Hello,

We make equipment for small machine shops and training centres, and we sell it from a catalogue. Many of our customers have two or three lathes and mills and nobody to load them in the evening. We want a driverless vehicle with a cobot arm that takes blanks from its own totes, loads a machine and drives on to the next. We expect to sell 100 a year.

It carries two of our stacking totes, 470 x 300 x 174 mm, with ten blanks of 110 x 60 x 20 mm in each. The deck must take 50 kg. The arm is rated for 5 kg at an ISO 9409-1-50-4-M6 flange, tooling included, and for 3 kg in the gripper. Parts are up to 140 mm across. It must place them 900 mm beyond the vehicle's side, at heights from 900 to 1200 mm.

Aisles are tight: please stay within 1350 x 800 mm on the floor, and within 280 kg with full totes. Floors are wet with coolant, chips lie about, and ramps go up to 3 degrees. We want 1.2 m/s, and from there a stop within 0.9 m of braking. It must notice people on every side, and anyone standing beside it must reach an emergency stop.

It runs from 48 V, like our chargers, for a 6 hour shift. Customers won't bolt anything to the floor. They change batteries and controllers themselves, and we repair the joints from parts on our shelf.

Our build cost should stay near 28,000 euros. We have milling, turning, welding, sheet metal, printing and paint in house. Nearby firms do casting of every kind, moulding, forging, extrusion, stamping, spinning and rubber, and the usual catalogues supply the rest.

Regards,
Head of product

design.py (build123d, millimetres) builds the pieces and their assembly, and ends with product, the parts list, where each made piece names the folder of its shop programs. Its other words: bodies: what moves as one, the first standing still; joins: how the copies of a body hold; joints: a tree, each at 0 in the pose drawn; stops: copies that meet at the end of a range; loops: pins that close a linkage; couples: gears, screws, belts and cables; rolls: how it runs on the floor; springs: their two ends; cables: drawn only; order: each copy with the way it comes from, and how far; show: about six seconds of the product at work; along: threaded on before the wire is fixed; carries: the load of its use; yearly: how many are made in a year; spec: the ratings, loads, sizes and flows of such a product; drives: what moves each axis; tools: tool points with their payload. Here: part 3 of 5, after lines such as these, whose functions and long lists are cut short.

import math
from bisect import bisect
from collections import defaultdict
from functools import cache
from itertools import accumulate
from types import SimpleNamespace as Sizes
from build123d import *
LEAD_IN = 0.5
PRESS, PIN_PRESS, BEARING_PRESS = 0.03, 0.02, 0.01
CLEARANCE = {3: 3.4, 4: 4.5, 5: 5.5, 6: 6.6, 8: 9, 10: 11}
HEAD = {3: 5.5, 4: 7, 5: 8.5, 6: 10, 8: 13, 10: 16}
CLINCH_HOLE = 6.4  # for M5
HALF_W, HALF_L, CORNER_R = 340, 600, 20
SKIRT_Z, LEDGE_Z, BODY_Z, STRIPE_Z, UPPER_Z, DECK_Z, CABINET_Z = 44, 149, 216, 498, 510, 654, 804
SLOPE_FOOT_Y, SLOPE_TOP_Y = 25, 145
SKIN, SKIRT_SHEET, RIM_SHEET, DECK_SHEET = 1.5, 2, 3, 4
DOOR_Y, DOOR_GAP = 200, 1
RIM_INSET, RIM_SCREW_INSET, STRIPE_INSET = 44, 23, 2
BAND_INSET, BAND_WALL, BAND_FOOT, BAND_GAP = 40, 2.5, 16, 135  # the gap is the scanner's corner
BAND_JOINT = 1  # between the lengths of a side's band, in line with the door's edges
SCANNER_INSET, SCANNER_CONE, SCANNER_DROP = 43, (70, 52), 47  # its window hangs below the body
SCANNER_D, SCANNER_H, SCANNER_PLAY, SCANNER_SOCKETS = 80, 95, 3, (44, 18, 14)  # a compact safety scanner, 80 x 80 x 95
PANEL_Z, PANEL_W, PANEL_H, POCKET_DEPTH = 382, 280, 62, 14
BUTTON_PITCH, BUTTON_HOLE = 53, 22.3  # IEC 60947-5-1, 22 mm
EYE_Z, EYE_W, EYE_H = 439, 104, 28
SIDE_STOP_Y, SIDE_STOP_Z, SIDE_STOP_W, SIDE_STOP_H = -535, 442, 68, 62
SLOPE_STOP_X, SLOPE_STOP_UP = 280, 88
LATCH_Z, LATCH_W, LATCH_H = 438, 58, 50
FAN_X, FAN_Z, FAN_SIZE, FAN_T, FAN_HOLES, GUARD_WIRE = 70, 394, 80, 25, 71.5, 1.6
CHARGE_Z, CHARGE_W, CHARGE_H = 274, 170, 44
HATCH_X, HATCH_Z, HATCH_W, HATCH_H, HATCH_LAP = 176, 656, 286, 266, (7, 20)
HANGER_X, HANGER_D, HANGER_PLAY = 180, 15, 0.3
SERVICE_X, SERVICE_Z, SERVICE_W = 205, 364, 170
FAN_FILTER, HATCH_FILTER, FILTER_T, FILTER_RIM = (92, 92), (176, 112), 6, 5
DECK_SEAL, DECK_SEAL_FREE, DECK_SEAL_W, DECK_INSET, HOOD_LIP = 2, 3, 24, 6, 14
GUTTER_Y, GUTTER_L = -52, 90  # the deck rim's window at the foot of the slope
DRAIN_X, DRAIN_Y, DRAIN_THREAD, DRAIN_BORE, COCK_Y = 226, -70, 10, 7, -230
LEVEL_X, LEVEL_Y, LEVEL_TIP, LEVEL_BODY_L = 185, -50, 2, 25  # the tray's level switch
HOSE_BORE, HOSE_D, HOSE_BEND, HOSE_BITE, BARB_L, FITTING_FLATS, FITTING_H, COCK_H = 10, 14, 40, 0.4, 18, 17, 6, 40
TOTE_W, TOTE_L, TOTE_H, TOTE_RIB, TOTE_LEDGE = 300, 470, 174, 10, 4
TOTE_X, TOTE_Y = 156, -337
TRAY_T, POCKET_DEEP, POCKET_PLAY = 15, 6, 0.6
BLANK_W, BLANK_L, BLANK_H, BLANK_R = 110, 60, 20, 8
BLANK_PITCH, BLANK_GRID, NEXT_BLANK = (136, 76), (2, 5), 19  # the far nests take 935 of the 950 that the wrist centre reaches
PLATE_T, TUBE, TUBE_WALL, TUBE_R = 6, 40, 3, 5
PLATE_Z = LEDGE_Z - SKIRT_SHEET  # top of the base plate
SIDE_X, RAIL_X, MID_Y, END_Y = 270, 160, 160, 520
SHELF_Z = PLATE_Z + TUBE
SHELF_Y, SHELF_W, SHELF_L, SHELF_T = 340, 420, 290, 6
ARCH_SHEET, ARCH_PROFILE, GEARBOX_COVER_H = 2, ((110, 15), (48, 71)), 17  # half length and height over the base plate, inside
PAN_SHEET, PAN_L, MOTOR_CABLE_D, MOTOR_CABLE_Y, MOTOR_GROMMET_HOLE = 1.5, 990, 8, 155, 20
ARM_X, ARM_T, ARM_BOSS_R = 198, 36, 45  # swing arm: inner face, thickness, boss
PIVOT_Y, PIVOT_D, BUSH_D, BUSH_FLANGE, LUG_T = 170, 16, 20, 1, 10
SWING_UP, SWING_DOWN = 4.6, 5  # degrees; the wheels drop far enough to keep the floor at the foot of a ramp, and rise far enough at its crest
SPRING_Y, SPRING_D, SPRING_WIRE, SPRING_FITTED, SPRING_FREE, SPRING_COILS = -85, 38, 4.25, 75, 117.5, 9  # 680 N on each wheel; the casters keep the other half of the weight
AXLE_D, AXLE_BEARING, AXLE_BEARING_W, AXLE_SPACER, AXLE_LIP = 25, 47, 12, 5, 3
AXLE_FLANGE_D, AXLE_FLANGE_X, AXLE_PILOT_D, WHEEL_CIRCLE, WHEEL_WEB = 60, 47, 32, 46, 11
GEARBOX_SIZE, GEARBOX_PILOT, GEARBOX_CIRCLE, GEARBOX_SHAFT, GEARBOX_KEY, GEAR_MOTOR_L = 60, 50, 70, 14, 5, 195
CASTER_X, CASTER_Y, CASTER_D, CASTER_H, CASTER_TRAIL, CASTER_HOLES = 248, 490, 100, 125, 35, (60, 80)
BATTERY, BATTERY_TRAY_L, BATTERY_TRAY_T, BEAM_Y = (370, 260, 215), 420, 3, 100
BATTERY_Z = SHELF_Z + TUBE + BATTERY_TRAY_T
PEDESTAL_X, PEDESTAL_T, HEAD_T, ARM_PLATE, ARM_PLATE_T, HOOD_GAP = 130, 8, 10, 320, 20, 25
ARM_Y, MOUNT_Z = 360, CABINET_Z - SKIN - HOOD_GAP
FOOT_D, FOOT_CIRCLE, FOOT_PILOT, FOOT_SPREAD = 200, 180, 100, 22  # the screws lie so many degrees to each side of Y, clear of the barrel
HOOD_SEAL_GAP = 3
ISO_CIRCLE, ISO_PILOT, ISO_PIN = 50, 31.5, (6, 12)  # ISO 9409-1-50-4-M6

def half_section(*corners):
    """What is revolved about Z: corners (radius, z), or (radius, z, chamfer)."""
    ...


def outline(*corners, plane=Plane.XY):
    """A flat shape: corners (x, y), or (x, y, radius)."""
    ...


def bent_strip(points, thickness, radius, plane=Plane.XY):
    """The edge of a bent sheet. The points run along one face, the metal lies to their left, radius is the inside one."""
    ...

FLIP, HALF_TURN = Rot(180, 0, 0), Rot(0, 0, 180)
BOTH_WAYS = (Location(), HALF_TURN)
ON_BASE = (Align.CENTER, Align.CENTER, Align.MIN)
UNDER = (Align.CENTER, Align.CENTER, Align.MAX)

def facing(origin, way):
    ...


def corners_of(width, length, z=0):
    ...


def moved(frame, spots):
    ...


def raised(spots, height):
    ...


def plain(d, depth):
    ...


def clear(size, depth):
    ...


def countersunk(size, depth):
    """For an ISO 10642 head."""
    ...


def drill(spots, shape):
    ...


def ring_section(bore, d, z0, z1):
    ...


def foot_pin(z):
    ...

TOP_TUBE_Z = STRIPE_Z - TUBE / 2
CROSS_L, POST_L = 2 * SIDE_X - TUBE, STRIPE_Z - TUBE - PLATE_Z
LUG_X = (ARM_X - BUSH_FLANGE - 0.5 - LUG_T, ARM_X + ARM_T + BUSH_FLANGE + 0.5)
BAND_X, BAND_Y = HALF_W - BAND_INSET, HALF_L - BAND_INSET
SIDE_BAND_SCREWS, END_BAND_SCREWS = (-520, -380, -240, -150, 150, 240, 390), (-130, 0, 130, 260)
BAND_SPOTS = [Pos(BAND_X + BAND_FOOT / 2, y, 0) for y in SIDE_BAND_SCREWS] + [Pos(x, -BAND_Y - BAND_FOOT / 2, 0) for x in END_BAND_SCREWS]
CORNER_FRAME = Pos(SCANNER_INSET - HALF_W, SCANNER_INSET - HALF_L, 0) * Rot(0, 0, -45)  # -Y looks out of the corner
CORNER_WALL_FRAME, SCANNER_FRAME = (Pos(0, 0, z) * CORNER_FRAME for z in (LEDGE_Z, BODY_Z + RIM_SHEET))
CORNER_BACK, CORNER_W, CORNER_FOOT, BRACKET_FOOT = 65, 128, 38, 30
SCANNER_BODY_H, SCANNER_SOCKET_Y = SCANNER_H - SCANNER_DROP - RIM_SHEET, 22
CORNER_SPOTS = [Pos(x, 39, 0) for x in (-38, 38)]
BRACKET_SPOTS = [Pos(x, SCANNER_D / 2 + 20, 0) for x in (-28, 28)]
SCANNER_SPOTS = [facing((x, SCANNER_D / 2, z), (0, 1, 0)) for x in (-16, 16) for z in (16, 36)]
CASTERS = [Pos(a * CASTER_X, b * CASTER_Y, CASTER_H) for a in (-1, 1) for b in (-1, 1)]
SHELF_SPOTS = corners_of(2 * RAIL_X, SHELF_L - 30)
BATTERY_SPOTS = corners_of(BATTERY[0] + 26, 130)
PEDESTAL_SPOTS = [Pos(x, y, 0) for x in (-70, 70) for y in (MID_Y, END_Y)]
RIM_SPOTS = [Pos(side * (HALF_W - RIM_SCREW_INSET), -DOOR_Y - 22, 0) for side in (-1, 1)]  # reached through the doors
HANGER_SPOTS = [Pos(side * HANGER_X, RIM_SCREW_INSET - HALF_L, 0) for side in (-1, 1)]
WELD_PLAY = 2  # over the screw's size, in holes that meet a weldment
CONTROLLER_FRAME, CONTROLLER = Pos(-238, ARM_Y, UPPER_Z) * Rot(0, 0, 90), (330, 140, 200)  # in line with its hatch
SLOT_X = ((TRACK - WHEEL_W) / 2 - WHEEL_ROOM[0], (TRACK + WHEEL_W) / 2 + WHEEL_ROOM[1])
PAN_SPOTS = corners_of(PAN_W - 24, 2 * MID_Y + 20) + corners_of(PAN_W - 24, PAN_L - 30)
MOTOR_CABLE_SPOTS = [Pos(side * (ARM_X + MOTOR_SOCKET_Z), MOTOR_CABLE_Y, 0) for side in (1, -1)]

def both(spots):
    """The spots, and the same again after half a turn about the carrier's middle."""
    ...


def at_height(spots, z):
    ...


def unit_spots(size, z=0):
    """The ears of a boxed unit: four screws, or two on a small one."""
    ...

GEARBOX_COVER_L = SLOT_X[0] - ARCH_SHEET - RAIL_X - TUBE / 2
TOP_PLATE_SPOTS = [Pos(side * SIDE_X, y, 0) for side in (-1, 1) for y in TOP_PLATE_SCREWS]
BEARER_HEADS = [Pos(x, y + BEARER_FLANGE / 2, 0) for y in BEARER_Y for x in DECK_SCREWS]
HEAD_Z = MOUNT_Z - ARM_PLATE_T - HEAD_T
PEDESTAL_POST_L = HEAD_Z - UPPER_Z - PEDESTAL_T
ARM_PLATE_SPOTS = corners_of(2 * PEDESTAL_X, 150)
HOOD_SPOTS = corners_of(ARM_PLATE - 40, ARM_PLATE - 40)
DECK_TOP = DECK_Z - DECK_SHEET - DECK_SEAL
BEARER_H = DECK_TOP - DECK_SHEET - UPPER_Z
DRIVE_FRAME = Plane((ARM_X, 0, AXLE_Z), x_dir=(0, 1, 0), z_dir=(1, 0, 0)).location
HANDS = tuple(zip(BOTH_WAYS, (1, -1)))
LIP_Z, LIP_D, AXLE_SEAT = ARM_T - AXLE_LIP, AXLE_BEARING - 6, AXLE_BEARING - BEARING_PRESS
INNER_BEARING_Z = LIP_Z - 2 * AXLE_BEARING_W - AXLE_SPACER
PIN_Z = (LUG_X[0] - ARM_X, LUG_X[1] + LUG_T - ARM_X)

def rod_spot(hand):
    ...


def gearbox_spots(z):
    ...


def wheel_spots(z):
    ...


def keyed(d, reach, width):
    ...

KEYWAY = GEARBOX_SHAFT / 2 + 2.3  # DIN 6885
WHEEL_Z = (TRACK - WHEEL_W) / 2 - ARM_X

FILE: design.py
@cache
def make_gearbox_shaft():
    with BuildPart() as shaft:
        revolve(half_section((0, -24.9), (10, -24.9), (10, -15.1), (GEARBOX_SHAFT / 2, -15.1), (GEARBOX_SHAFT / 2, 34, LEAD_IN), (0, 34)), Axis.Z)
        extrude(Pos(0, 0, 7) * keyed(GEARBOX_KEY + 1, KEYWAY - 0.3, GEARBOX_KEY - PRESS), 25)
    return shaft.part


CASTER_AXLE = Pos(0, CASTER_TRAIL, CASTER_D / 2 - CASTER_H) * Rot(0, 90, 0)


@cache
def make_caster_plate():
    with BuildPart() as plate:
        with BuildSketch():
            RectangleRounded(CASTER_HOLES[0] + 24, CASTER_HOLES[1] + 24, 10)
        extrude(amount=-4)
        Cylinder(34, 10, align=UNDER)
        Cylinder(10, 20, align=UNDER)
        drill(corners_of(*CASTER_HOLES), clear(8, 4))
    return plate.part


@cache
def make_caster_fork():
    drop = CASTER_D / 2 - CASTER_H
    with BuildPart() as fork:
        revolve(ring_section(20.1, 68, -20, -10.1), Axis.Z)
        for x in (-22, 18):
            extrude(outline((-25, -19), (CASTER_TRAIL - 8, drop - 14, 12), (CASTER_TRAIL + 17, drop - 14, 12), (25, -19), plane=Plane.YZ.offset(x)), 4, dir=(1, 0, 0))
        with Locations(CASTER_AXLE):
            Cylinder(6, 44)
    return fork.part


@cache
def make_caster_wheel():
    with BuildPart() as wheel:
        revolve(outline((6.05, -17.9), (12, -17.9), (12, -10), (38, -10), (38, -16), (CASTER_D / 2, -16, 5), (CASTER_D / 2, 16, 5), (38, 16), (38, 10), (12, 10), (12, 17.9), (6.05, 17.9),
                        plane=Plane.XZ), Axis.Z)
    return wheel.part


# ---------------------------------------------------------------- Skirt, light band and scanners


def u_path(inset, end=-DOOR_Y - DOOR_GAP):
    return [(inset - HALF_W, end), (inset - HALF_W, inset - HALF_L), (HALF_W - inset, inset - HALF_L), (HALF_W - inset, end)]


def u_plate(sheet, *inner):
    """What is welded inside a U-shaped wrap of that sheet."""
    a, b, c, d = u_path(sheet)
    return outline(a, (*b, CORNER_R - sheet), (*c, CORNER_R - sheet), d, *inner)


def recess_plate(sheet):
    """Floor or roof of the lit recess; it reaches in behind the scanner."""
    (a, b, c, d), corner = u_path(RIM_INSET), 106
    return u_plate(sheet, d, (*c, 5), (b[0] + corner, b[1], 5), (b[0], b[1] + corner, 5), a)


@cache
def make_end_skirt():
    with BuildPart() as skirt:
        extrude(bent_strip(u_path(0), SKIRT_SHEET, CORNER_R - SKIRT_SHEET, Plane.XY.offset(SKIRT_Z)), LEDGE_Z - SKIRT_Z, dir=(0, 0, 1))
    return skirt.part


@cache
def make_skirt_ledge():
    with BuildPart() as ledge:
        extrude(Pos(0, 0, PLATE_Z) * recess_plate(SKIRT_SHEET), SKIRT_SHEET, dir=(0, 0, 1))
        drill(at_height([spot for spot in both(BAND_SPOTS) if spot.position.Y < -DOOR_Y], LEDGE_Z) + moved(CORNER_WALL_FRAME, CORNER_SPOTS), clear(5, SKIRT_SHEET))
    return ledge.part


@cache
def make_side_skirt():
    with BuildPart() as skirt:
        extrude(bent_strip([(HALF_W, SKIRT_Z), (HALF_W, LEDGE_Z), (HALF_W - RIM_INSET, LEDGE_Z)], SKIRT_SHEET, SKIRT_SHEET, Plane.XZ), DOOR_Y - DOOR_GAP, both=True)
        drill(at_height([spot for spot in BAND_SPOTS if abs(spot.position.Y) < DOOR_Y], LEDGE_Z), clear(5, SKIRT_SHEET))
    return skirt.part


BAND_H = BODY_Z - LEDGE_Z - 1
BAND_SECTION = ((-BAND_WALL, 0), (BAND_FOOT, 0), (BAND_FOOT, BAND_WALL), (0, BAND_WALL), (0, BAND_H), (-BAND_WALL, BAND_H))
SIDE_BAND_L, END_BAND_L = BAND_Y + HALF_L - BAND_GAP, BAND_X + HALF_W - BAND_GAP
SIDE_BAND_FRAME = Pos(BAND_X, -BAND_Y, LEDGE_Z)
END_BAND_FRAME = SIDE_BAND_FRAME * Rot(0, 0, -90)
# From and to, along a side's band
SIDE_BANDS = {"Side": (0, BAND_Y - DOOR_Y), "Middle": (BAND_Y - DOOR_Y + BAND_JOINT, BAND_Y + DOOR_Y - BAND_JOINT), "Short": (BAND_Y + DOOR_Y, SIDE_BAND_L)}


def light_band(start, end, way, holes):
    """An extruded diffuser along Y; one that starts at the origin is mitred there. +X is outward."""
    first = start or -TUBE
    with BuildPart() as band:
        extrude(outline(*BAND_SECTION, plane=Plane.XZ.offset(-way * first)), end - first, dir=(0, way, 0))
        if not start:
            split(bisect_by=Plane((0, 0, 0), z_dir=(1, way, 0)), keep=Keep.TOP)
        drill([Pos(BAND_FOOT / 2, y, BAND_WALL) for y in holes if start < way * y < end], clear(5, BAND_WALL))
    return band.part


@cache
def make_side_band(length):
    return light_band(*SIDE_BANDS[length], 1, [y + BAND_Y for y in SIDE_BAND_SCREWS])


@cache
def make_end_band():
    return light_band(0, END_BAND_L, -1, [x - BAND_X for x in END_BAND_SCREWS])

@cache
def make_led_strip(length):
    """Stuck behind the diffuser's upper edge."""
    with BuildPart() as strip:
        with Locations((-BAND_WALL - 1, 0, BAND_H - 8)):
            Box(2, length - 35, 10)
    return strip.part


@cache
def make_corner_wall():
    """Shuts the recess behind a scanner, from one light band to the next."""
    with BuildPart() as wall:
        extrude(bent_strip([(CORNER_BACK - CORNER_FOOT, 0), (CORNER_BACK, 0), (CORNER_BACK, BAND_H)], RIM_SHEET, RIM_SHEET, Plane.YZ), CORNER_W / 2, both=True)
        drill(at_height(CORNER_SPOTS, RIM_SHEET), clear(5, RIM_SHEET))
    return wall.part


@cache
def make_scanner_bracket():
    """An angle on the lower rim, behind the scanner's body"""
    back = SCANNER_D / 2
    with BuildPart() as bracket:
        extrude(bent_strip([(back, SCANNER_BODY_H), (back, 0), (back + BRACKET_FOOT, 0)], RIM_SHEET, RIM_SHEET, Plane.YZ), SCANNER_D / 2, both=True)
        drill(at_height(BRACKET_SPOTS, RIM_SHEET) + raised(SCANNER_SPOTS, RIM_SHEET), clear(5, RIM_SHEET))
    return bracket.part


@cache
def make_scanner():
    """Upside down: its body stands on the lower rim, and its window hangs through it into the recess."""
    r, (root, tip), end = SCANNER_D / 2, SCANNER_CONE, SCANNER_BODY_H - SCANNER_H
    with BuildPart() as scanner:
        with BuildSketch():
            Circle(r)
            Rectangle(SCANNER_D, r, align=(Align.CENTER, Align.MIN))
        extrude(amount=SCANNER_BODY_H)
        revolve(half_section((0, 0), (root / 2, 0), (root / 2, -RIM_SHEET - 3), (tip / 2, end + 6), (tip / 2, end, 2), (0, end)), Axis.Z)
        with Locations((0, SCANNER_SOCKET_Y, SCANNER_BODY_H)):
            Box(*SCANNER_SOCKETS, align=ON_BASE)  # supply and safety outputs; Ethernet
        drill(SCANNER_SPOTS, plain(5, 8))
    return scanner.part


# ---------------------------------------------------------------- Lower body. A fitting's frame lies on the outer face, z outward, y up


def wall_frame(x, y, z):
    out = (math.copysign(1, x), 0, 0) if abs(x) == HALF_W else (0, math.copysign(1, y), 0)
    return Plane((x, y, z), x_dir=(-out[1], out[0], 0), z_dir=out).location


PANEL_FRAME, EYE_FRAME = wall_frame(0, -HALF_L, PANEL_Z), wall_frame(0, -HALF_L, EYE_Z)
SIDE_STOP_FRAME = wall_frame(HALF_W, SIDE_STOP_Y, SIDE_STOP_Z)
FAN_FRAMES = [wall_frame(side * FAN_X, HALF_L, FAN_Z) for side in (-1, 1)]
CHARGE_FRAME = wall_frame(0, HALF_L, CHARGE_Z)
SERVICE_FRAME = wall_frame(SERVICE_X, HALF_L, SERVICE_Z) * Rot(0, 0, 90)
LATCH_FRAMES = [wall_frame(HALF_W, side * MID_Y, LATCH_Z) for side in (-1, 1)]
POCKET_FLANGE, POCKET_LAP, STUD_HOLE = 18, 6, 4
PANEL_STUDS = corners_of(PANEL_W - 40, PANEL_H + POCKET_FLANGE + 4)
POCKET_STUDS = [Pos(0, side * (SIDE_STOP_H + POCKET_FLANGE + 4) / 2) for side in (-1, 1)]
EYE_STUDS = [Pos(side * (EYE_W / 2 + 10), 0) for side in (-1, 1)]
FAN_STUDS = [Pos(side * FAN_HOLES / 2, side * FAN_HOLES / 2) for side in (-1, 1)]
CHARGE_STUDS = [Pos(side * (CHARGE_W / 2 + 11), 0) for side in (-1, 1)]
SERVICE_STUDS = corners_of(SERVICE_W - 40, PANEL_H + POCKET_FLANGE + 4)
BUTTON_SPOTS = [Pos(k * BUTTON_PITCH, 0, 0) for k in range(-2, 3)]
SERVICE_SPOTS = BUTTON_SPOTS[1:-1]


def window(frame, width, high, radius):
    with BuildSketch(Plane(frame)) as opening:
        RectangleRounded(width, high, radius)
    extrude(opening.sketch, -SKIN, mode=Mode.SUBTRACT)


def vent(frame, slots, length):
    with BuildSketch(Plane(frame)) as grille:
        with GridLocations(0, 9, 1, slots):
            SlotOverall(length, 5)
    extrude(grille.sketch, -SKIN, mode=Mode.SUBTRACT)


def body_wrap():
    return bent_strip(u_path(0), SKIN, CORNER_R - SKIN, Plane.XY.offset(BODY_Z))


@cache
def make_front_shell():
    with BuildPart() as shell:
        extrude(body_wrap(), STRIPE_Z - BODY_Z, dir=(0, 0, 1))
        window(PANEL_FRAME, PANEL_W, PANEL_H, 6)
        window(EYE_FRAME, EYE_W + 1, EYE_H + 1, EYE_H / 2)
        window(SIDE_STOP_FRAME, SIDE_STOP_W, SIDE_STOP_H, 6)
        drill(moved(PANEL_FRAME, PANEL_STUDS) + moved(EYE_FRAME, EYE_STUDS) + moved(SIDE_STOP_FRAME, POCKET_STUDS), plain(STUD_HOLE, SKIN))
    return shell.part


@cache
def make_rear_shell():
    with BuildPart() as shell:
        extrude(HALF_TURN * body_wrap(), STRIPE_Z - BODY_Z, dir=(0, 0, 1))
        window(CHARGE_FRAME, CHARGE_W + 1, CHARGE_H + 1, 5)
        window(HALF_TURN * SIDE_STOP_FRAME, SIDE_STOP_W, SIDE_STOP_H, 6)
        window(SERVICE_FRAME, SERVICE_W, PANEL_H, 6)
        drill(moved(SERVICE_FRAME, SERVICE_STUDS), plain(STUD_HOLE, SKIN))
        for frame in FAN_FRAMES:
            vent(frame, 7, 62)
        drill([fan * stud for fan in FAN_FRAMES for stud in FAN_STUDS] + moved(CHARGE_FRAME, CHARGE_STUDS) + moved(HALF_TURN * SIDE_STOP_FRAME, POCKET_STUDS), plain(STUD_HOLE, SKIN))
    return shell.part


@cache
def make_shell_rim():
    (a, b, c, d), r, mouth = u_path(RIM_INSET), (HANGER_D + WELD_PLAY) / 2, RIM_INSET - RIM_SCREW_INSET
    with BuildPart() as rim:
        extrude(u_plate(SKIN, d, (*c, 5), (*b, 5), a), RIM_SHEET, dir=(0, 0, 1))
        drill(at_height(RIM_SPOTS, RIM_SHEET), plain(6 + WELD_PLAY, RIM_SHEET))
        with Locations(*HANGER_SPOTS):
            add(extrude(outline((-r, -r, r - 1), (r, -r, r - 1), (r, mouth - 8), (r + 4, mouth), (-r - 4, mouth), (-r, mouth - 8)), RIM_SHEET, dir=(0, 0, 1), mode=Mode.PRIVATE), mode=Mode.SUBTRACT)
    return rim.part


@cache
def make_lower_rim():
    """It roofs the lit recess and carries a scanner."""
    top = Pos(0, 0, RIM_SHEET) * CORNER_FRAME
    with BuildPart() as rim:
        extrude(recess_plate(SKIN), RIM_SHEET, dir=(0, 0, 1))
        drill([top], plain(SCANNER_CONE[0] + SCANNER_PLAY, RIM_SHEET))
        drill(moved(top, BRACKET_SPOTS), plain(5, RIM_SHEET))
    return rim.part


HANGER_L = RIM_SHEET + HANGER_PLAY + 3


@cache
def make_shell_hanger():
    """Under the top plate; a shell's upper rim slides onto it."""
    bore, neck = CLEARANCE[6] / 2, RIM_SHEET + HANGER_PLAY
    with BuildPart() as hanger:
        revolve(half_section((bore, 0), (HANGER_D / 2, 0), (HANGER_D / 2, neck), (14.5, neck, 1.5), (14.5, HANGER_L, LEAD_IN), (bore, HANGER_L)), Axis.Z)
    return hanger.part


@cache
def make_door():
    """Its lower flange bears on the door posts, and its upper lip on the top rail."""
    top, back = STRIPE_Z - DOOR_GAP, SIDE_X + TUBE / 2
    with BuildPart() as door:
        extrude(bent_strip([(back, BODY_Z), (HALF_W, BODY_Z), (HALF_W, top), (back, top), (back, top - 14)], SKIN, SKIN, Plane.XZ), DOOR_Y - DOOR_GAP, both=True)
        for frame in LATCH_FRAMES:
            window(frame, LATCH_W - 6, LATCH_H - 6, 3)
        with BuildSketch(Plane.XY.offset(BODY_Z)):  # round the wheel arch
            with Locations((back, 0)):
                RectangleRounded(2 * (SLOT_X[1] + ARCH_SHEET + 3 - back), 2 * ARCH_PROFILE[1][0] + 30, 3)
        extrude(amount=SKIN, mode=Mode.SUBTRACT)
    return door.part


LATCH_REACH, LATCH_DISH = HALF_W - SIDE_X - TUBE / 2, 14


@cache
def make_latch():
    """A flush dish, drawn against the post by its captive screw."""
    with BuildPart() as latch:
        with BuildSketch():
            RectangleRounded(LATCH_W, LATCH_H, 5)
        extrude(amount=1.5)
        with BuildSketch():
            RectangleRounded(LATCH_W - 6.4, LATCH_H - 6.4, 3)
        extrude(amount=-LATCH_DISH - 1)
        Cylinder(9, LATCH_REACH, align=UNDER)
        with BuildSketch(Plane.XY.offset(1.5)):
            RectangleRounded(LATCH_W - 14, LATCH_H - 14, 3)
        extrude(amount=-LATCH_DISH, mode=Mode.SUBTRACT)
        drill([Location()], clear(6, LATCH_REACH))
    return latch.part


def pocket(width, high, studs, buttons):
    """A hat section behind a window."""
    half, edge, back, floor = high / 2 + SKIN, high / 2 + SKIN + POCKET_FLANGE, -2 * SKIN, -POCKET_DEPTH - SKIN
    with BuildPart() as hat:
        extrude(bent_strip([(-edge, back), (-half, back), (-half, floor), (half, floor), (half, back), (edge, back)], SKIN, SKIN, Plane.YZ),
                width / 2 + POCKET_LAP, both=True)
        drill(at_height(studs, -SKIN), clear(4, SKIN))
        drill(at_height(buttons, -POCKET_DEPTH), plain(BUTTON_HOLE, SKIN))
    return hat.part


@cache
def make_pocket_seal():
    """Foam that stops an open end of a hat section, drawn as it is squeezed"""
    half = PANEL_H / 2
    with BuildPart() as seal:
        extrude(outline((-half, -SKIN), (-half, -POCKET_DEPTH, SKIN), (half, -POCKET_DEPTH, SKIN), (half, -SKIN), plane=Plane.YZ), (POCKET_LAP - 1) / 2, both=True)
    return seal.part


@cache
def make_button_panel():
    with BuildPart() as panel:
        add(pocket(PANEL_W, PANEL_H, PANEL_STUDS, BUTTON_SPOTS))
        with BuildSketch():  # room for the depth camera
            with Locations((0, EYE_Z - PANEL_Z)):
                RectangleRounded(EYE_W + 46, EYE_H + 2, 3)
        extrude(amount=-2 * SKIN, mode=Mode.SUBTRACT)
    return panel.part


@cache
def make_stop_pocket():
    return pocket(SIDE_STOP_W, SIDE_STOP_H, POCKET_STUDS, [Location()])


@cache
def make_service_panel():
    """Hand charger's socket, brake selector and release button"""
    return pocket(SERVICE_W, PANEL_H, SERVICE_STUDS, SERVICE_SPOTS)


BUTTON_THREAD, BLOCK_DEPTH, CODED_DEPTH, TERMINALS = 14, 38, 56, 5


@cache
def make_button(kind):
    """The head of a 22 mm control: a mushroom, a round button or capped socket, or a selector with its grip."""
    top = {"stop": ((11, 7), (11, 12), (20, 12), (20, 18, 1.5), (12, 22), (0, 23)), "lit": ((17, 7, 1), (14, 7), (14, 10, 1.5), (0, 10)), "turn": ((18, 8, 2), (0, 8))}[kind]
    collar = {"stop": ((24, 0), (24, 3, 1), (15, 3), (15, 7)), "lit": ((17, 0),), "turn": ((18, 0),)}[kind]
    with BuildPart() as button:
        revolve(half_section((0, -BUTTON_THREAD), (11, -BUTTON_THREAD), (11, 0), *collar, *top), Axis.Z)
        if kind == "turn":
            with BuildSketch(Plane.XY.offset(8)):
                SlotOverall(30, 8, rotation=60)
            extrude(amount=11)
    return button.part


@cache
def make_contact_block(depth=BLOCK_DEPTH):
    """Screws onto a control's stem behind the panel; the coded switch is deeper, by its four decks."""
    with BuildPart() as block:
        Cylinder(14.5, depth, align=UNDER)
        drill([Location()], plain(22, BUTTON_THREAD))
        with Locations((0, 0, -depth)):
            Box(16, 10, TERMINALS, align=UNDER)
    return block.part


@cache
def make_depth_camera():
    with BuildPart() as camera:
        with BuildSketch(Plane.XY.offset(SKIN)):
            SlotOverall(EYE_W, EYE_H)
        extrude(amount=-26)
        with BuildSketch():
            SlotOverall(EYE_W + 36, 16)
        extrude(amount=-3)
        drill(EYE_STUDS, clear(4, 3))
        drill([Pos(x, 0, SKIN) for x in (-32, -12, 32)], plain(11, 1))  # lenses
    return camera.part


@cache
def make_fan():
    with BuildPart() as fan:
        with BuildSketch():
            RectangleRounded(FAN_SIZE, FAN_SIZE, 4)
            Circle(FAN_SIZE / 2 - 2, mode=Mode.SUBTRACT)
            Circle(16)
            with PolarLocations(26, 7):
                Rectangle(26, 9, rotation=20)
        extrude(amount=-FAN_T)
        drill(corners_of(FAN_HOLES, FAN_HOLES), clear(4, FAN_T))
    return fan.part


@cache
def make_fan_guard():
    with BuildPart() as guard:
        with BuildSketch():
            for r in range(38, 0, -8):
                Circle(r)
                Circle(r - GUARD_WIRE, mode=Mode.SUBTRACT)
            for angle in (45, -45):
                Rectangle(FAN_HOLES * math.sqrt(2), 2 * GUARD_WIRE, rotation=angle)
            with GridLocations(FAN_HOLES, FAN_HOLES, 2, 2):
                Circle(4)
                Circle(CLEARANCE[4] / 2, mode=Mode.SUBTRACT)
        extrude(amount=-GUARD_WIRE)
    return guard.part


@cache
def make_filter(size):
    """A mat over a vent"""
    with BuildPart() as mat:
        with BuildSketch():
            RectangleRounded(*(side - 2 * FILTER_RIM for side in size), 2)
        extrude(amount=FILTER_T)
    return mat.part


@cache
def make_filter_magnet(size):
    """The mat's rim of magnetic rubber: it clings to the steel, and comes off by hand for washing"""
    with BuildPart() as rim:
        with BuildSketch():
            RectangleRounded(*size, FILTER_RIM + 2)
        extrude(amount=FILTER_T)
        add(make_filter(size), mode=Mode.SUBTRACT)
    return rim.part


CHARGE_PADS = [Pos(side * CHARGE_W / 4, 0, SKIN) for side in (-1, 1)]


@cache
def make_charge_block():
    with BuildPart() as block:
        with BuildSketch(Plane.XY.offset(SKIN)):
            RectangleRounded(CHARGE_W, CHARGE_H, 5)
        extrude(amount=-20)
        with BuildSketch():
            RectangleRounded(CHARGE_W + 40, 24, 4)
        extrude(amount=-3)
        drill(CHARGE_STUDS, clear(4, 3))
    return block.part


@cache
def make_charge_pad():
    with BuildPart() as pad:
        with BuildSketch():
            RectangleRounded(60, 30, 4)
        extrude(amount=3)
    return pad.part


# ---------------------------------------------------------------- Upper body
SLOPE = math.degrees(math.atan2(CABINET_Z - DECK_Z, SLOPE_TOP_Y - SLOPE_FOOT_Y))
SLOPE_STOP_FRAME = Pos(SLOPE_STOP_X, SLOPE_FOOT_Y, DECK_Z) * Rot(SLOPE, 0, 0) * Pos(0, SLOPE_STOP_UP, 0)
TOTES = [Pos(side * TOTE_X, TOTE_Y, DECK_TOP) for side in (-1, 1)]
DECK_RIM_SPOTS = [Pos(side * (HALF_W - RIM_SCREW_INSET), y, 0) for side in (-1, 1) for y in (-560, -290, -10)]
DECK_RIM_SPOTS += [Pos(side * 105, SLOPE_FOOT_Y - DECK_INSET - DECK_SEAL_W / 2, 0) for side in (-1, 1)]  # they keep the seal pressed under the slope
HOOD_R = 3
HATCH_FRAMES = [wall_frame(side * HATCH_X, HALF_L, HATCH_Z) for side in (-1, 1)]
HATCH_SPOTS = corners_of(220, HATCH_H - HATCH_LAP[1])


@cache
def make_upper_shell():
    """One wrap, welded shut in the middle of the back."""
    with BuildPart() as shell:
        extrude(bent_strip([(-0.1, HALF_L), (-HALF_W, HALF_L), (-HALF_W, -HALF_L), (HALF_W, -HALF_L), (HALF_W, HALF_L), (0.1, HALF_L)], SKIN, CORNER_R - SKIN, Plane.XY.offset(UPPER_Z)),
                CABINET_Z - UPPER_Z, dir=(0, 0, 1))
        extrude(outline((-HALF_L - 1, DECK_Z), (SLOPE_FOOT_Y, DECK_Z), (SLOPE_TOP_Y, CABINET_Z, HOOD_R + SKIN), (DOOR_Y, CABINET_Z), (DOOR_Y, CABINET_Z + 1), (-HALF_L - 1, CABINET_Z + 1), plane=Plane.YZ),
                HALF_W, both=True, mode=Mode.SUBTRACT)
        for frame in HATCH_FRAMES:
            window(frame, HATCH_W - 2 * HATCH_LAP[0], HATCH_H - 2 * HATCH_LAP[1], 8)
            drill(moved(frame, HATCH_SPOTS), plain(CLINCH_HOLE, SKIN))
    return shell.part


@cache
def make_hatch():
    """The arm's controller comes out here, with the arm in place"""
    with BuildPart() as hatch:
        with BuildSketch():
            RectangleRounded(HATCH_W, HATCH_H, 10)
        extrude(amount=SKIN)
        vent(Pos(0, 0, SKIN), 10, 150)
        drill(at_height(HATCH_SPOTS, SKIN), clear(5, SKIN))
    return hatch.part


@cache
def make_hood():
    """The slope ends in a lip, which the deck rim is seal-welded to from side to side."""
    half, back = HALF_W - SKIN, HALF_L - SKIN
    with BuildPart() as hood:
        extrude(bent_strip([(back, CABINET_Z), (SLOPE_TOP_Y, CABINET_Z), (SLOPE_FOOT_Y, DECK_Z), (SLOPE_FOOT_Y, DECK_Z - HOOD_LIP)], SKIN, HOOD_R, Plane.YZ), half, both=True)
        fillet(hood.edges().filter_by(Axis.Z).group_by(Axis.Y)[-1], CORNER_R - SKIN)
        drill([Pos(0, ARM_Y, CABINET_Z)], plain(FOOT_D + 2 * HOOD_SEAL_GAP, SKIN))
        drill(moved(Pos(0, ARM_Y, CABINET_Z), HOOD_SPOTS), plain(5 + WELD_PLAY, SKIN))
        drill([SLOPE_STOP_FRAME], plain(BUTTON_HOLE, SKIN))
    return hood.part


@cache
def make_hood_seal():
    """An edge trim in the hood's hole, drawn free: the foot bends its lip 0.4"""
    lip, edge = FOOT_D / 2 - 0.4, FOOT_D / 2 + HOOD_SEAL_GAP
    with BuildPart() as seal:
        revolve(half_section((lip, -1), (edge - 1.5, 1), (edge + 3, 1, 0.6), (edge + 3, 0), (edge, 0), (edge, -SKIN), (edge + 0.7, -SKIN), (edge - 0.5, -SKIN - 2), (edge - 1.5, -SKIN - 2),
                             (edge - 1.5, -1), (lip, -2)), Axis.Z)
    return seal.part


@cache
def make_deck_rim():
    """Two windows locate the totes, with 1 of play a side; the third lets what runs down the slope into the deck's tray."""
    x, y, r, width = HALF_W - SKIN, SKIN - HALF_L, CORNER_R - SKIN, TOTE_W - 2 * TOTE_RIB + 2
    with BuildPart() as rim:
        with BuildSketch(Plane.XY.offset(DECK_Z)):
            add(outline((-x, SLOPE_FOOT_Y), (-x, y, r), (x, y, r), (x, SLOPE_FOOT_Y)))
            with Locations(*((side * TOTE_X, TOTE_Y) for side in (-1, 1))):
                RectangleRounded(width, TOTE_L - 2 * TOTE_RIB + 2, 6, mode=Mode.SUBTRACT)
            with Locations((0, GUTTER_Y)):
                RectangleRounded(2 * TOTE_X + width, GUTTER_L, 6, mode=Mode.SUBTRACT)
        extrude(amount=-DECK_SHEET)
        drill(at_height(DECK_RIM_SPOTS, DECK_Z), countersunk(5, DECK_SHEET))
    return rim.part


def deck_outline(inset=0):
    with BuildSketch() as shape:
        with Locations((0, (SLOPE_FOOT_Y - HALF_L) / 2)):
            RectangleRounded(2 * (HALF_W - DECK_INSET - inset), HALF_L + SLOPE_FOOT_Y - 2 * (DECK_INSET + inset), max(CORNER_R - inset, 5))
    return shape.sketch


@cache
def make_deck():
    with BuildPart() as deck:
        extrude(Pos(0, 0, DECK_TOP) * deck_outline(), -DECK_SHEET)
        drill(at_height(BEARER_HEADS, DECK_TOP), countersunk(5, DECK_SHEET))
        drill(at_height(DECK_RIM_SPOTS, DECK_TOP), plain(CLINCH_HOLE, DECK_SHEET))
        drill([Pos(DRAIN_X, DRAIN_Y, DECK_TOP), Pos(LEVEL_X, LEVEL_Y, DECK_TOP)], plain(DRAIN_THREAD, DECK_SHEET))
    return deck.part


@cache
def make_deck_seal():
    """Round the deck's edge, drawn free. It makes a drip tray of the deck, so that no coolant runs into the bay"""
    with BuildPart() as seal:
        extrude(deck_outline(), DECK_SEAL_FREE)
        extrude(deck_outline(DECK_SEAL_W), DECK_SEAL_FREE, mode=Mode.SUBTRACT)
        drill(at_height(DECK_RIM_SPOTS, DECK_SEAL_FREE), plain(CLINCH_HOLE, DECK_SEAL_FREE))
        drill(at_height(BEARER_HEADS, DECK_SEAL_FREE), plain(HEAD[5] + 3, DECK_SEAL_FREE))
    return seal.part


# The tray's drain runs ahead of the battery's way out, to a cock behind the front shell that is reached through the door
DRAIN_FRAME, COCK_FRAME = Pos(DRAIN_X, DRAIN_Y, DECK_TOP - DECK_SHEET) * FLIP, Pos(DRAIN_X, COCK_Y, PLATE_Z)
LEVEL_FRAME = Pos(LEVEL_X, LEVEL_Y, DECK_TOP - DECK_SHEET) * FLIP
HOSE_ENDS = DRAIN_FRAME * Pos(0, 0, FITTING_H), COCK_FRAME * Pos(0, 0, COCK_H)
HOSE_LEVELS = UPPER_Z + BEARER_H / 2 + 4, UPPER_Z + BEARER_H / 2 - 12  # it falls through a hole of the bearer


def hose_fitting(stem, high):
    """A threaded stem, a hexagon body and a hose barb."""
    barb = (HOSE_BORE + HOSE_BITE) / 2
    with BuildPart() as fitting:
        with BuildSketch():
            RegularPolygon(FITTING_FLATS / 2, 6, major_radius=False)
        extrude(amount=high)
        Cylinder(DRAIN_THREAD / 2, stem, align=UNDER)
        revolve(half_section((0, high), (barb, high), (barb, high + BARB_L, LEAD_IN), (0, high + BARB_L)), Axis.Z)
        drill([Pos(0, 0, high + BARB_L)], plain(DRAIN_BORE, stem + high + BARB_L))
    return fitting.part


@cache
def make_hose_tail():
    """Screwed into the deck from below with thread sealant, flush with its top."""
    return hose_fitting(DECK_SHEET, FITTING_H)


@cache
def make_level_switch():
    """Screwed into the deck from below with thread sealant; its tip stands in the tray."""
    with BuildPart() as switch:
        with BuildSketch():
            RegularPolygon(FITTING_FLATS / 2, 6, major_radius=False)
        extrude(amount=LEVEL_BODY_L)
        Cylinder(DRAIN_THREAD / 2, DECK_SHEET, align=UNDER)
        Cylinder(3, DECK_SHEET + LEVEL_TIP, align=UNDER)
    return switch.part


@cache
def make_drain_cock():
    """A ball valve, opened over a pan; its ball is left out"""
    with BuildPart() as cock:
        add(hose_fitting(PLATE_T + 4, COCK_H))
        with Locations(facing((FITTING_FLATS / 2 - 2, 0, COCK_H / 2), (1, 0, 0))):
            Cylinder(5, 7, align=ON_BASE)
        with Locations((FITTING_FLATS / 2 + 8, 0, COCK_H / 2)):
            Box(6, 30, 10)  # wing handle
    return cock.part


@cache
def make_drain_hose():
    top, bottom = (end.position for end in HOSE_ENDS)
    with BuildPart() as hose:
        with BuildLine() as route:
            FilletPolyline(top, (top.X, top.Y, HOSE_LEVELS[0]), (bottom.X, bottom.Y, HOSE_LEVELS[1]), bottom, radius=HOSE_BEND)
        with BuildSketch(Plane.XY.offset(top.Z)):
            with Locations((top.X, top.Y)):
                Circle(HOSE_D / 2)
                Circle(HOSE_BORE / 2, mode=Mode.SUBTRACT)
        sweep(path=route.line)
    return hose.part


@cache
def make_tote():
    width, length, sole, waist, grip = TOTE_W - 2 * TOTE_RIB, TOTE_L - 2 * TOTE_RIB, DECK_SHEET + DECK_SEAL + 2, 105, 132
    with BuildPart() as tote:
        with BuildSketch():
            RectangleRounded(width, length, 6)
        extrude(amount=TOTE_H)
        for z, thick in ((sole, 3), (TOTE_H - 22, 3), (TOTE_H - 7, 7)):  # flanges
            with BuildSketch(Plane.XY.offset(z)):
                RectangleRounded(TOTE_W, TOTE_L, 12)
            extrude(amount=thick)
        with BuildSketch(Plane.XY.offset(waist)):  # corner pillars
            RectangleRounded(TOTE_W, TOTE_L, 12)
            Rectangle(TOTE_W - 100, TOTE_L, mode=Mode.SUBTRACT)
            Rectangle(TOTE_W, TOTE_L - 80, mode=Mode.SUBTRACT)
        extrude(amount=TOTE_H - waist)
        with Locations((0, 0, waist)):
            Box(TOTE_W, TOTE_L - 80, 3, align=ON_BASE)
        with Locations((0, 0, grip)):
            Box(140, TOTE_L, 4, align=ON_BASE)  # handles
        with Locations(*((0, y, sole) for y in (-196, -140, 0, 140, 196))):
            Box(TOTE_W, 4, TOTE_H - sole, align=ON_BASE)
        with Locations(*((x, 0, sole) for x in (-102, -70, 70, 102))):
            Box(4, TOTE_L, TOTE_H - sole, align=ON_BASE)
        with BuildSketch(Plane.XY.offset(3)):
            RectangleRounded(width - 5, length - 5, 4)
        extrude(amount=TOTE_H, mode=Mode.SUBTRACT)
        with BuildSketch(Plane.XY.offset(TOTE_H - TOTE_LEDGE)):
            RectangleRounded(TOTE_W - TOTE_RIB + 1, TOTE_L - TOTE_RIB + 1, 8)
        extrude(amount=TOTE_LEDGE, mode=Mode.SUBTRACT)
    return tote.part


BLANK_SPOTS = GridLocations(*BLANK_PITCH, *BLANK_GRID).local_locations


@cache
def make_part_tray():
    with BuildPart() as tray:
        with BuildSketch():
            RectangleRounded(TOTE_W - TOTE_RIB, TOTE_L - TOTE_RIB, 8)
        extrude(amount=TRAY_T)
        with BuildSketch(Plane.XY.offset(TRAY_T)):
            with Locations(*BLANK_SPOTS):
                RectangleRounded(BLANK_W + POCKET_PLAY, BLANK_L + POCKET_PLAY, BLANK_R)
        extrude(amount=-POCKET_DEEP, mode=Mode.SUBTRACT)
    return tray.part


@cache
def make_blank():
    with BuildPart() as blank:
        with BuildSketch():
            RectangleRounded(BLANK_W, BLANK_L, BLANK_R)
        extrude(amount=BLANK_H)
        chamfer(blank.faces().sort_by(Axis.Z)[-1].edges(), 2)
    return blank.part


# ---------------------------------------------------------------- Electrics
UNIT_EAR = 2
FRONT_SHELF, REAR_SHELF = Pos(0, -SHELF_Y, SHELF_Z), Pos(0, SHELF_Y, SHELF_Z)
# Name: shelf, places on it, size, grams, what is bought
UNITS = {
    "Computer": (FRONT_SHELF, [(-75, -45)], (220, 140, 70), 2400, "fanless industrial computer 24 V 45 W"),
    "Safety controller": (FRONT_SHELF, [(135, -45)], (90, 110, 75), 500, "safety controller 24 V 8 W, two channels, with delayed outputs and relay outputs"),
    "Router": (FRONT_SHELF, [(65, 85)], (140, 70, 32), 420, "Wi-Fi router and six-port Ethernet switch 24 V 8 W"),
    "Inertial unit": (FRONT_SHELF, [(-80, 85)], (44, 40, 22), 60, "inertial measurement unit 24 V 1 W"),
    "Wheel drive": (REAR_SHELF, [(-95, -70)], (170, 100, 50), 1000, "two-axis servo drive 48 V 2 x 30 A peak with 24 V logic supply, brake outputs, safe stop 1 and 2 and safe torque off"),
    "Converter": (REAR_SHELF, [(-100, 70)], (160, 90, 42), 900, "DC converter 48 V to 24 V 360 W with fused outputs"),
    "Contactor": (REAR_SHELF, [(65, -75), (155, -75), (35, 12)], (50, 56, 66), 430, "DC contactor 48 V 100 A with precharge, coil 24 V 4 W with suppressor"),
    "Main fuse": (REAR_SHELF, [(135, 5)], (90, 36, 34), 140, "fuse 80 A 58 V in its holder"),
    "Terminal block": (REAR_SHELF, [(115, 80)], (130, 50, 44), 380, "distribution block 48 V 100 A with branch fuses"),
}


def unit_frames(name):
    return [UNITS[name][0] * Pos(x, y, SHELF_T) for x, y in UNITS[name][1]]


@cache
def make_unit(size):
    """A boxed unit with two ears, cooling ribs and a row of sockets on top."""
    length, width, high = size
    with BuildPart() as unit:
        Box(length + 28, width, UNIT_EAR, align=ON_BASE)
        Box(length, width, high - 6, align=ON_BASE)
        with Locations((0, -0.15 * width, high - 6)):
            with GridLocations(12, 0, length // 12, 1):
                Box(3, 0.6 * width, 6, align=ON_BASE)
        with Locations((0, 0.33 * width, high - 6)):
            Box(length - 8, 0.24 * width, 6, align=ON_BASE)
        drill(unit_spots(size, UNIT_EAR), clear(4, UNIT_EAR))
    return unit.part


STUD_NECK, STUD_L = (7, UNIT_EAR + 0.1), 5


@cache
def make_arm_controller():
    """Its front ear has two open slots, and slides under the studs; the two screws of its rear ear lie just inside the hatch."""
    with BuildPart() as unit:
        add(make_unit(CONTROLLER))
        with BuildSketch():
            with Locations(*(spot * Pos(-5, 0) for spot in unit_spots(CONTROLLER)[:2])):
                SlotCenterToCenter(10, STUD_NECK[0] + 0.4)
        extrude(amount=UNIT_EAR, mode=Mode.SUBTRACT)
    return unit.part


@cache
def make_controller_stud():
    bore, (d, neck) = CLEARANCE[4] / 2, STUD_NECK
    with BuildPart() as stud:
        revolve(half_section((bore, 0), (d / 2, 0), (d / 2, neck), (6.5, neck, 1), (6.5, STUD_L, LEAD_IN), (bore, STUD_L)), Axis.Z)
    return stud.part


def shelf(frame):
    with BuildPart() as plate:
        with BuildSketch():
            RectangleRounded(SHELF_W, SHELF_L, 8)
        extrude(amount=SHELF_T)
        drill(at_height(SHELF_SPOTS, SHELF_T), plain(5 + WELD_PLAY, SHELF_T))
        drill([Pos(x, y, SHELF_T) * spot for on, places, size, *_ in UNITS.values() if on is frame for x, y in places for spot in unit_spots(size)], plain(4, SHELF_T))
    return plate.part


@cache
def make_front_shelf():
    return shelf(FRONT_SHELF)


@cache
def make_rear_shelf():
    return shelf(REAR_SHELF)


@cache
def make_battery():
    length, width, high = BATTERY
    with BuildPart() as battery:
        Box(length, width, high, align=ON_BASE)
        fillet(battery.edges().filter_by(Axis.Z), 8)
        Box(length + 50, width - 20, 3, align=ON_BASE)
        with Locations((length / 2, 0, high - 110)):
            Box(30, 70, 30)  # socket
        for side in (-1, 1):  # handles
            extrude(bent_strip([(side * length / 2, -side * 48), (side * (length / 2 + 28), -side * 48), (side * (length / 2 + 28), side * 48), (side * length / 2, side * 48)], 6, 6,
                               Plane.XY.offset(high - 60)), 16, dir=(0, 0, 1))
        drill(at_height(BATTERY_SPOTS, 3), clear(6, 3))
    return battery.part


# ---------------------------------------------------------------- Where each copy goes, in the order of assembly
# All screws of arm, gripper and running gear go in with medium thread locker, which also seals the through holes under the covers and bearing caps.
places, bodies = defaultdict(list), defaultdict(list)
joins, joints, couples, loops, drives, stops, springs, tyres = ([] for _ in range(8))
UP, DOWN = Vector(0, 0, 1), Vector(0, 0, -1)


def way_of(frame):
    return Plane(frame).z_dir


def copy_of(piece, body, place):
    places[piece].append(place)
    bodies[body].append(name := f"{piece}-{len(places[piece])}")
    return name


def step(steps, names, way, travel):
    steps.append({"put": names, "from": list(way), "travel": travel} if steps else {"put": names})
    return names


def put(steps, piece, body, place, way=UP, travel=200, **joined):
    """One copy in one step; joined names a join and the copy that it is made to."""
    name, = step(steps, [copy_of(piece, body, place)], way, travel)
    joins.extend([name, other, kind] for kind, others in joined.items() for other in ([others] if isinstance(others, str) else others))
    return name


def put_unit(steps, parts, way, travel=200):
    """The parts (piece, body, place) of one bought unit."""
    return step(steps, [copy_of(*part) for part in parts], way, travel)


def fasten(steps, piece, body, spots, travel=None):
    """Screws, pins or nuts, each along its own axis; those of one direction share a step."""
    ways, names = defaultdict(list), []
    for spot in spots:
        names.append(copy_of(piece, body, spot))
        ways[tuple(round(v, 6) for v in way_of(spot))].append(names[-1])
    length = piece.rpartition("x")[2]
    for way, same in ways.items():
        step(steps, same, way, travel or (int(length) + 2 if length.isdigit() else 20))
    return names


def put_group(steps, name, group, way, travel=300):
    steps.append({"group": name, "steps": group})
    steps.append({"put": ["@" + name], "from": list(way), "travel": travel})


def cap(size, length):
    return f"Cap screw M{size}x{length}"


def hinge(name, on, moves, frame, axis=None, **more):
    joints.append({"name": name, "type": "hinge", "on": on, "moves": moves, "at": list(frame.position), "axis": list(axis or way_of(frame)), **more})


def set_rivet_nut(steps, size, spot, wall):
    put(steps, f"Rivet nut M{size}", "frame", spot, way_of(spot), 20, stake=wall)


def clinch(steps, sheet, spots):
    """Clinch nuts, pressed in behind a sheet."""
    joins.extend([nut, sheet, "press"] for nut in fasten(steps, "Clinch nut M5", "frame", [spot * FLIP for spot in spots], 10))


def on_studs(steps, shell, frame, spots, length, piece, place, thick, *others, guard=None):
    """A fitting behind a shell, on clinch studs; others are parts of the same unit."""
    inward = moved(frame, [spot * FLIP for spot in spots])
    joins.extend([stud, shell, "press"] for stud in step(steps, [copy_of(f"Stud M4x{length}", "frame", spot) for spot in inward], way_of(frame), 40))
    name, *inserts = put_unit(steps, [(piece, "frame", place), *others], -way_of(frame), 60)
    joins.extend([insert, name, "glue"] for insert in inserts)  # glued in by the unit's maker
    if guard:
        put(steps, guard, "frame", place * Pos(0, 0, -thick), -way_of(frame), 20)
    fasten(steps, "Nut M4", "frame", raised(inward, SKIN + thick + GUARD_WIRE * bool(guard)), length)


def fit_pocket(steps, shell, piece, frame, width, studs):
    for side in (-1, 1):
        put(steps, "Pocket seal", "frame", frame * Pos(side * (width + POCKET_LAP) / 2, 0, 0), -way_of(frame), 20, glue=shell)
    on_studs(steps, shell, frame, studs, 10, piece, frame, SKIN)


def fit_button(steps, piece, frame, back="Contact block"):
    put(steps, piece, "frame", frame, way_of(frame), 40)
    put(steps, back, "frame", frame * Pos(0, 0, -SKIN), -way_of(frame), 30)


def fit_filter(steps, piece, frame, sheet):
    mat, rim = put_unit(steps, [(piece, "frame", frame), (f"{piece} magnet", "frame", frame)], way_of(frame), 20)
    joins.append([rim, sheet, "magnet"])

def build_frame(steps):
    plate = put(steps, "Base plate", "frame", Location())
    for side, hand in HANDS:  # MIG welds
        for x in LUG_X:
            put(steps, "Pivot lug", "frame", side * DRIVE_FRAME * Pos(hand * PIVOT_Y, 0, x - ARM_X), DOWN, weld=plate)
    for frame in CASTERS:
        put(steps, "Caster pad", "frame", frame, DOWN, 30, weld=plate)
    rails = [put(steps, "Floor rail", "frame", side * Pos(RAIL_X, 0, PLATE_Z + TUBE / 2), weld=plate) for side in BOTH_WAYS]
    for side in BOTH_WAYS:
        walls = [put(steps, "Arch wall", "frame", side * Plane.YZ.offset(x).location * Pos(0, PLATE_Z), weld=plate) for x in (SLOT_X[0] - ARCH_SHEET, SLOT_X[1])]
        put(steps, "Wheel arch", "frame", side * Pos(sum(SLOT_X) / 2, 0, PLATE_Z), weld=walls)
        put(steps, "Gearbox cover", "frame", side * Pos(RAIL_X + TUBE / 2 + GEARBOX_COVER_L / 2, 0, PLATE_Z), weld=[plate, walls[0]])
    across, middle = Rot(0, 0, 90), PLATE_Z + POST_L / 2
    beams = [put(steps, "Battery beam", "frame", side * Pos(0, BEAM_Y, SHELF_Z + TUBE / 2) * across, weld=rails) for side in BOTH_WAYS]
    tray = put(steps, "Battery tray", "frame", Pos(0, 0, SHELF_Z + TUBE), weld=beams)
    post = {}
    for a in (-1, 1):
        for b in (-1, 1):
            post[a, b * MID_Y] = put(steps, "Door post", "frame", Plane((a * SIDE_X, b * MID_Y, middle), x_dir=(0, a, 0), z_dir=(a, 0, 0)).location, weld=plate)
            post[a, b * END_Y] = put(steps, "End post", "frame", Pos(a * RAIL_X, b * END_Y, middle) * Rot(90, 0, 0), weld=plate)
    top = [put(steps, "Top rail", "frame", Pos(a * SIDE_X, 0, TOP_TUBE_Z), weld=[post[a, -MID_Y], post[a, MID_Y]]) for a in (-1, 1)]
    for y in (-END_Y, -MID_Y, MID_Y, END_Y):
        put(steps, "Cross tube", "frame", Pos(0, y, TOP_TUBE_Z) * across, weld=top + [post[a, y] for a in (-1, 1) if abs(y) == END_Y])
    for spot in moved(FRONT_SHELF, SHELF_SPOTS) + moved(REAR_SHELF, SHELF_SPOTS):  # after coating
        set_rivet_nut(steps, 5, spot, rails[spot.position.X < 0])
    for spot in at_height(BATTERY_SPOTS, BATTERY_Z):
        set_rivet_nut(steps, 6, spot, tray)
    for spot in at_height(TOP_PLATE_SPOTS, STRIPE_Z):
        set_rivet_nut(steps, 6, spot, top[spot.position.X > 0])
    for spot in raised(both(LATCH_FRAMES), -LATCH_REACH):
        set_rivet_nut(steps, 6, spot, post[math.copysign(1, spot.position.X), round(spot.position.Y)])


def build_drive(steps, name, side, hand):
    frame, arm, wheel, group = side * DRIVE_FRAME, f"{name} swing arm", f"{name} wheel", []
    out, pivot, seat = way_of(frame), frame * Pos(hand * PIVOT_Y, 0, 0), frame * rod_spot(hand)
    swing = put(group, "Swing arm" if hand > 0 else "Right swing arm", arm, frame)
    put(group, "Pivot bush", arm, pivot, -out, 30, press=swing)
    put(group, "Pivot bush", arm, pivot * Pos(0, 0, ARM_T) * FLIP, out, 30, press=swing)
    outer, inner = put_bearing(group, "6005", frame * Pos(0, 0, LIP_Z - AXLE_BEARING_W), -out, arm, wheel)
    joins.append([outer, swing, "press"])
    axle = put(group, "Axle", wheel, frame, out, 70, press=inner)  # a tube through the open bore backs the inner ring
    put(group, "Bearing spacer", arm, frame * Pos(0, 0, INNER_BEARING_Z + AXLE_BEARING_W), -out, 40)
    outer, inner = put_bearing(group, "6005", frame * Pos(0, 0, INNER_BEARING_Z), -out, arm, wheel)
    joins.extend([[outer, swing, "press"], [inner, axle, "press"]])  # one flat ram bears on both rings; a stepped nest backs the arm and the axle's flange
    put(group, "Circlip", wheel, frame * Pos(0, 0, INNER_BEARING_Z - 1.2), -out, 20, snap=axle)
    motor = put_unit(group, [("Wheel motor", arm, frame * Rot(0, 0, 90 - 90 * hand)), ("Gearbox shaft", wheel, frame)], -out, 60)
    fasten(group, cap(5, 30), arm, moved(frame, gearbox_spots(ARM_T - 14)), 50)
    hub = put(group, "Wheel hub", wheel, frame, out, 40)
    tyres.append([wheel, put(group, "Tyre", wheel, frame * Pos(0, 0, WHEEL_Z), out, 60, glue=hub)])
    fasten(group, cap(6, 20), wheel, moved(frame, wheel_spots(AXLE_FLANGE_X + WHEEL_WEB)))
    spring = put(group, "Wheel spring", arm, seat, UP, 100)
    put_group(steps, f"{name} drive", group, DOWN, 200)
    pin = put(steps, "Pivot pin", "frame", pivot, out, 90)
    put(steps, "E-clip", "frame", pivot * Pos(0, 0, PIN_Z[0] - 1.5) * Rot(0, 0, 90), DOWN, 30, snap=pin)
    rod = put(steps, "Stop rod", arm, seat, UP, 140)
    hinge(arm, "frame", arm, pivot, axis=Vector(1, 0, 0), range=[-SWING_UP, SWING_DOWN])
    hinge(wheel, arm, wheel, frame, axis=Vector(1, 0, 0))
    stops.extend([{"joint": arm, "at": -SWING_UP, "between": [swing, "Base plate-1"]}, {"joint": arm, "at": SWING_DOWN, "between": [rod, "Base plate-1"]}])
    springs.append({"copy": spring, "from": [arm, list(seat.position)], "to": ["frame", list((seat * Pos(0, 0, SPRING_FITTED)).position)]})
    drives.append({"joint": wheel, "by": motor, "rated": 20, "peak": 50, "speed": 775, "brake": True})


def build_carrier(steps):
    build_frame(steps)
    group, top = [], PLATE_Z + PAN_SHEET
    pan = put(group, "Floor pan", "frame", Pos(0, 0, PLATE_Z))
    for spot in at_height(MOTOR_CABLE_SPOTS, top):
        put(group, "Floor grommet", "frame", spot, UP, 15, snap=pan)
    steps += [{"group": "floor", "steps": group}, {"put": ["@floor"], "path": [[0, 0, 5], [0, -PAN_L - 120, 0]]}]
    fasten(steps, "Button screw M5x6", "frame", at_height(PAN_SPOTS, top))
    put(steps, "Drain cock", "frame", COCK_FRAME, UP, 20)
    for name, (side, hand) in zip(("left", "right"), HANDS):
        build_drive(steps, name, side, hand)
    for k, frame in enumerate(CASTERS, 1):
        fork, wheel = f"caster fork {k}", f"caster wheel {k}"
        tyres.append([wheel, put_unit(steps, [("Caster plate", "frame", frame), ("Caster fork", fork, frame), ("Caster wheel", wheel, frame * CASTER_AXLE)], DOWN, 50)[2]])
        fasten(steps, cap(8, 16), "frame", moved(frame, [spot * FLIP for spot in corners_of(*CASTER_HOLES, -4)]), CASTER_H)
        hinge(fork, "frame", fork, frame)
        hinge(wheel, fork, wheel, frame * CASTER_AXLE)
    for piece, frame in (("Front shelf", FRONT_SHELF), ("Rear shelf", REAR_SHELF)):
        group = []
        put(group, piece, "frame", frame)
        for name, (on, _, size, *_) in UNITS.items():
            for place in unit_frames(name) if on is frame else ():
                put(group, name, "frame", place, UP, 30)
                fasten(group, cap(4, 8), "frame", moved(place, unit_spots(size, UNIT_EAR)))
        put_group(steps, piece.lower(), group, UP, 400)
        fasten(steps, "Button screw M5x16", "frame", moved(frame, at_height(SHELF_SPOTS, SHELF_T)))
    put(steps, "Battery", "frame", Pos(0, 0, BATTERY_Z), Vector(1, 0, 0), 560)
    fasten(steps, "Button screw M6x16", "frame", at_height(BATTERY_SPOTS, BATTERY_Z + 3), 300)
    for k, side in enumerate(BOTH_WAYS):
        front, outward, group = Plane(side).y_dir * -1, Plane(side).x_dir, []
        skirt = put(group, "End skirt", "frame", side)
        put(group, "Skirt ledge", "frame", side, UP, 30, weld=skirt)
        put_group(steps, f"skirt {k + 1}", group, front, 450)
        put(steps, "Side skirt", "frame", side, outward, 80)
    for side in BOTH_WAYS:
        for name, frame, middle, out, lengths in (("Side", SIDE_BAND_FRAME, SIDE_BAND_L / 2, Plane(side).x_dir, SIDE_BANDS), ("End", END_BAND_FRAME, -END_BAND_L / 2, -Plane(side).y_dir, ["End"])):
            bands = [put(steps, f"{length} light band", "frame", side * frame, out, 80) for length in lengths]
            put(steps, f"{name} LED strip", "frame", side * frame * Pos(0, middle, 0), UP, 30, glue=bands)
        fasten(steps, "Button screw M5x10", "frame", moved(side, at_height(BAND_SPOTS, LEDGE_Z + BAND_WALL)))
        frame = side * CORNER_WALL_FRAME
        put(steps, "Corner wall", "frame", frame, -Plane(frame).y_dir, 150)
        fasten(steps, "Button screw M5x10", "frame", moved(frame, at_height(CORNER_SPOTS, RIM_SHEET)))
    put(steps, "Top plate", "frame", Location(), UP, 50)
    fasten(steps, "Button screw M6x25", "frame", at_height(TOP_PLATE_SPOTS, UPPER_Z))
    hangers = [spot * FLIP for spot in at_height(both(HANGER_SPOTS), STRIPE_Z)]
    fasten(steps, "Shell hanger", "frame", hangers)
    fasten(steps, "Button screw M6x16", "frame", raised(hangers, HANGER_L))


def build_pedestal(steps):
    group = []
    foot = put(group, "Pedestal foot", "frame", Pos(0, 0, UPPER_Z))
    posts = [put(group, "Pedestal post", "frame", Pos(0, ARM_Y, HEAD_Z - PEDESTAL_POST_L / 2) * spot * Rot(90, 0, 0), weld=foot) for spot in corners_of(2 * PEDESTAL_X, 2 * PEDESTAL_X)]
    put(group, "Pedestal head", "frame", Pos(0, ARM_Y, HEAD_Z), weld=posts)
    put_group(steps, "pedestal", group, UP, 50)
    fasten(steps, cap(10, 35), "frame", at_height(PEDESTAL_SPOTS, UPPER_Z + PEDESTAL_T))
    fasten(steps, "Nut M10", "frame", [spot * FLIP for spot in at_height(PEDESTAL_SPOTS, STRIPE_Z - TUBE_WALL)], 50)
    top = Pos(0, ARM_Y, MOUNT_Z)
    group = []
    plate = put(group, "Arm plate", "frame", top)
    put(group, "Dowel 6x12", "frame", top * foot_pin(-ISO_PIN[1] / 2), UP, 20, press=plate)
    put_group(steps, "arm plate", group, UP, 50)
    fasten(steps, cap(10, 30), "frame", moved(top, ARM_PLATE_SPOTS))
    fasten(steps, "Standoff M5x25", "frame", moved(top, HOOD_SPOTS))


def fit_scanner(steps, name, frame):
    group = []
    put(group, "Scanner", "frame", frame)
    put(group, "Scanner bracket", "frame", frame, Plane(frame).y_dir, 20)
    fasten(group, "Button screw M5x10", "frame", moved(frame, raised(SCANNER_SPOTS, RIM_SHEET)))
    put_group(steps, f"{name} scanner", group, UP, 60)
    fasten(steps, "Button screw M5x6", "frame", moved(frame, at_height(BRACKET_SPOTS, RIM_SHEET)))
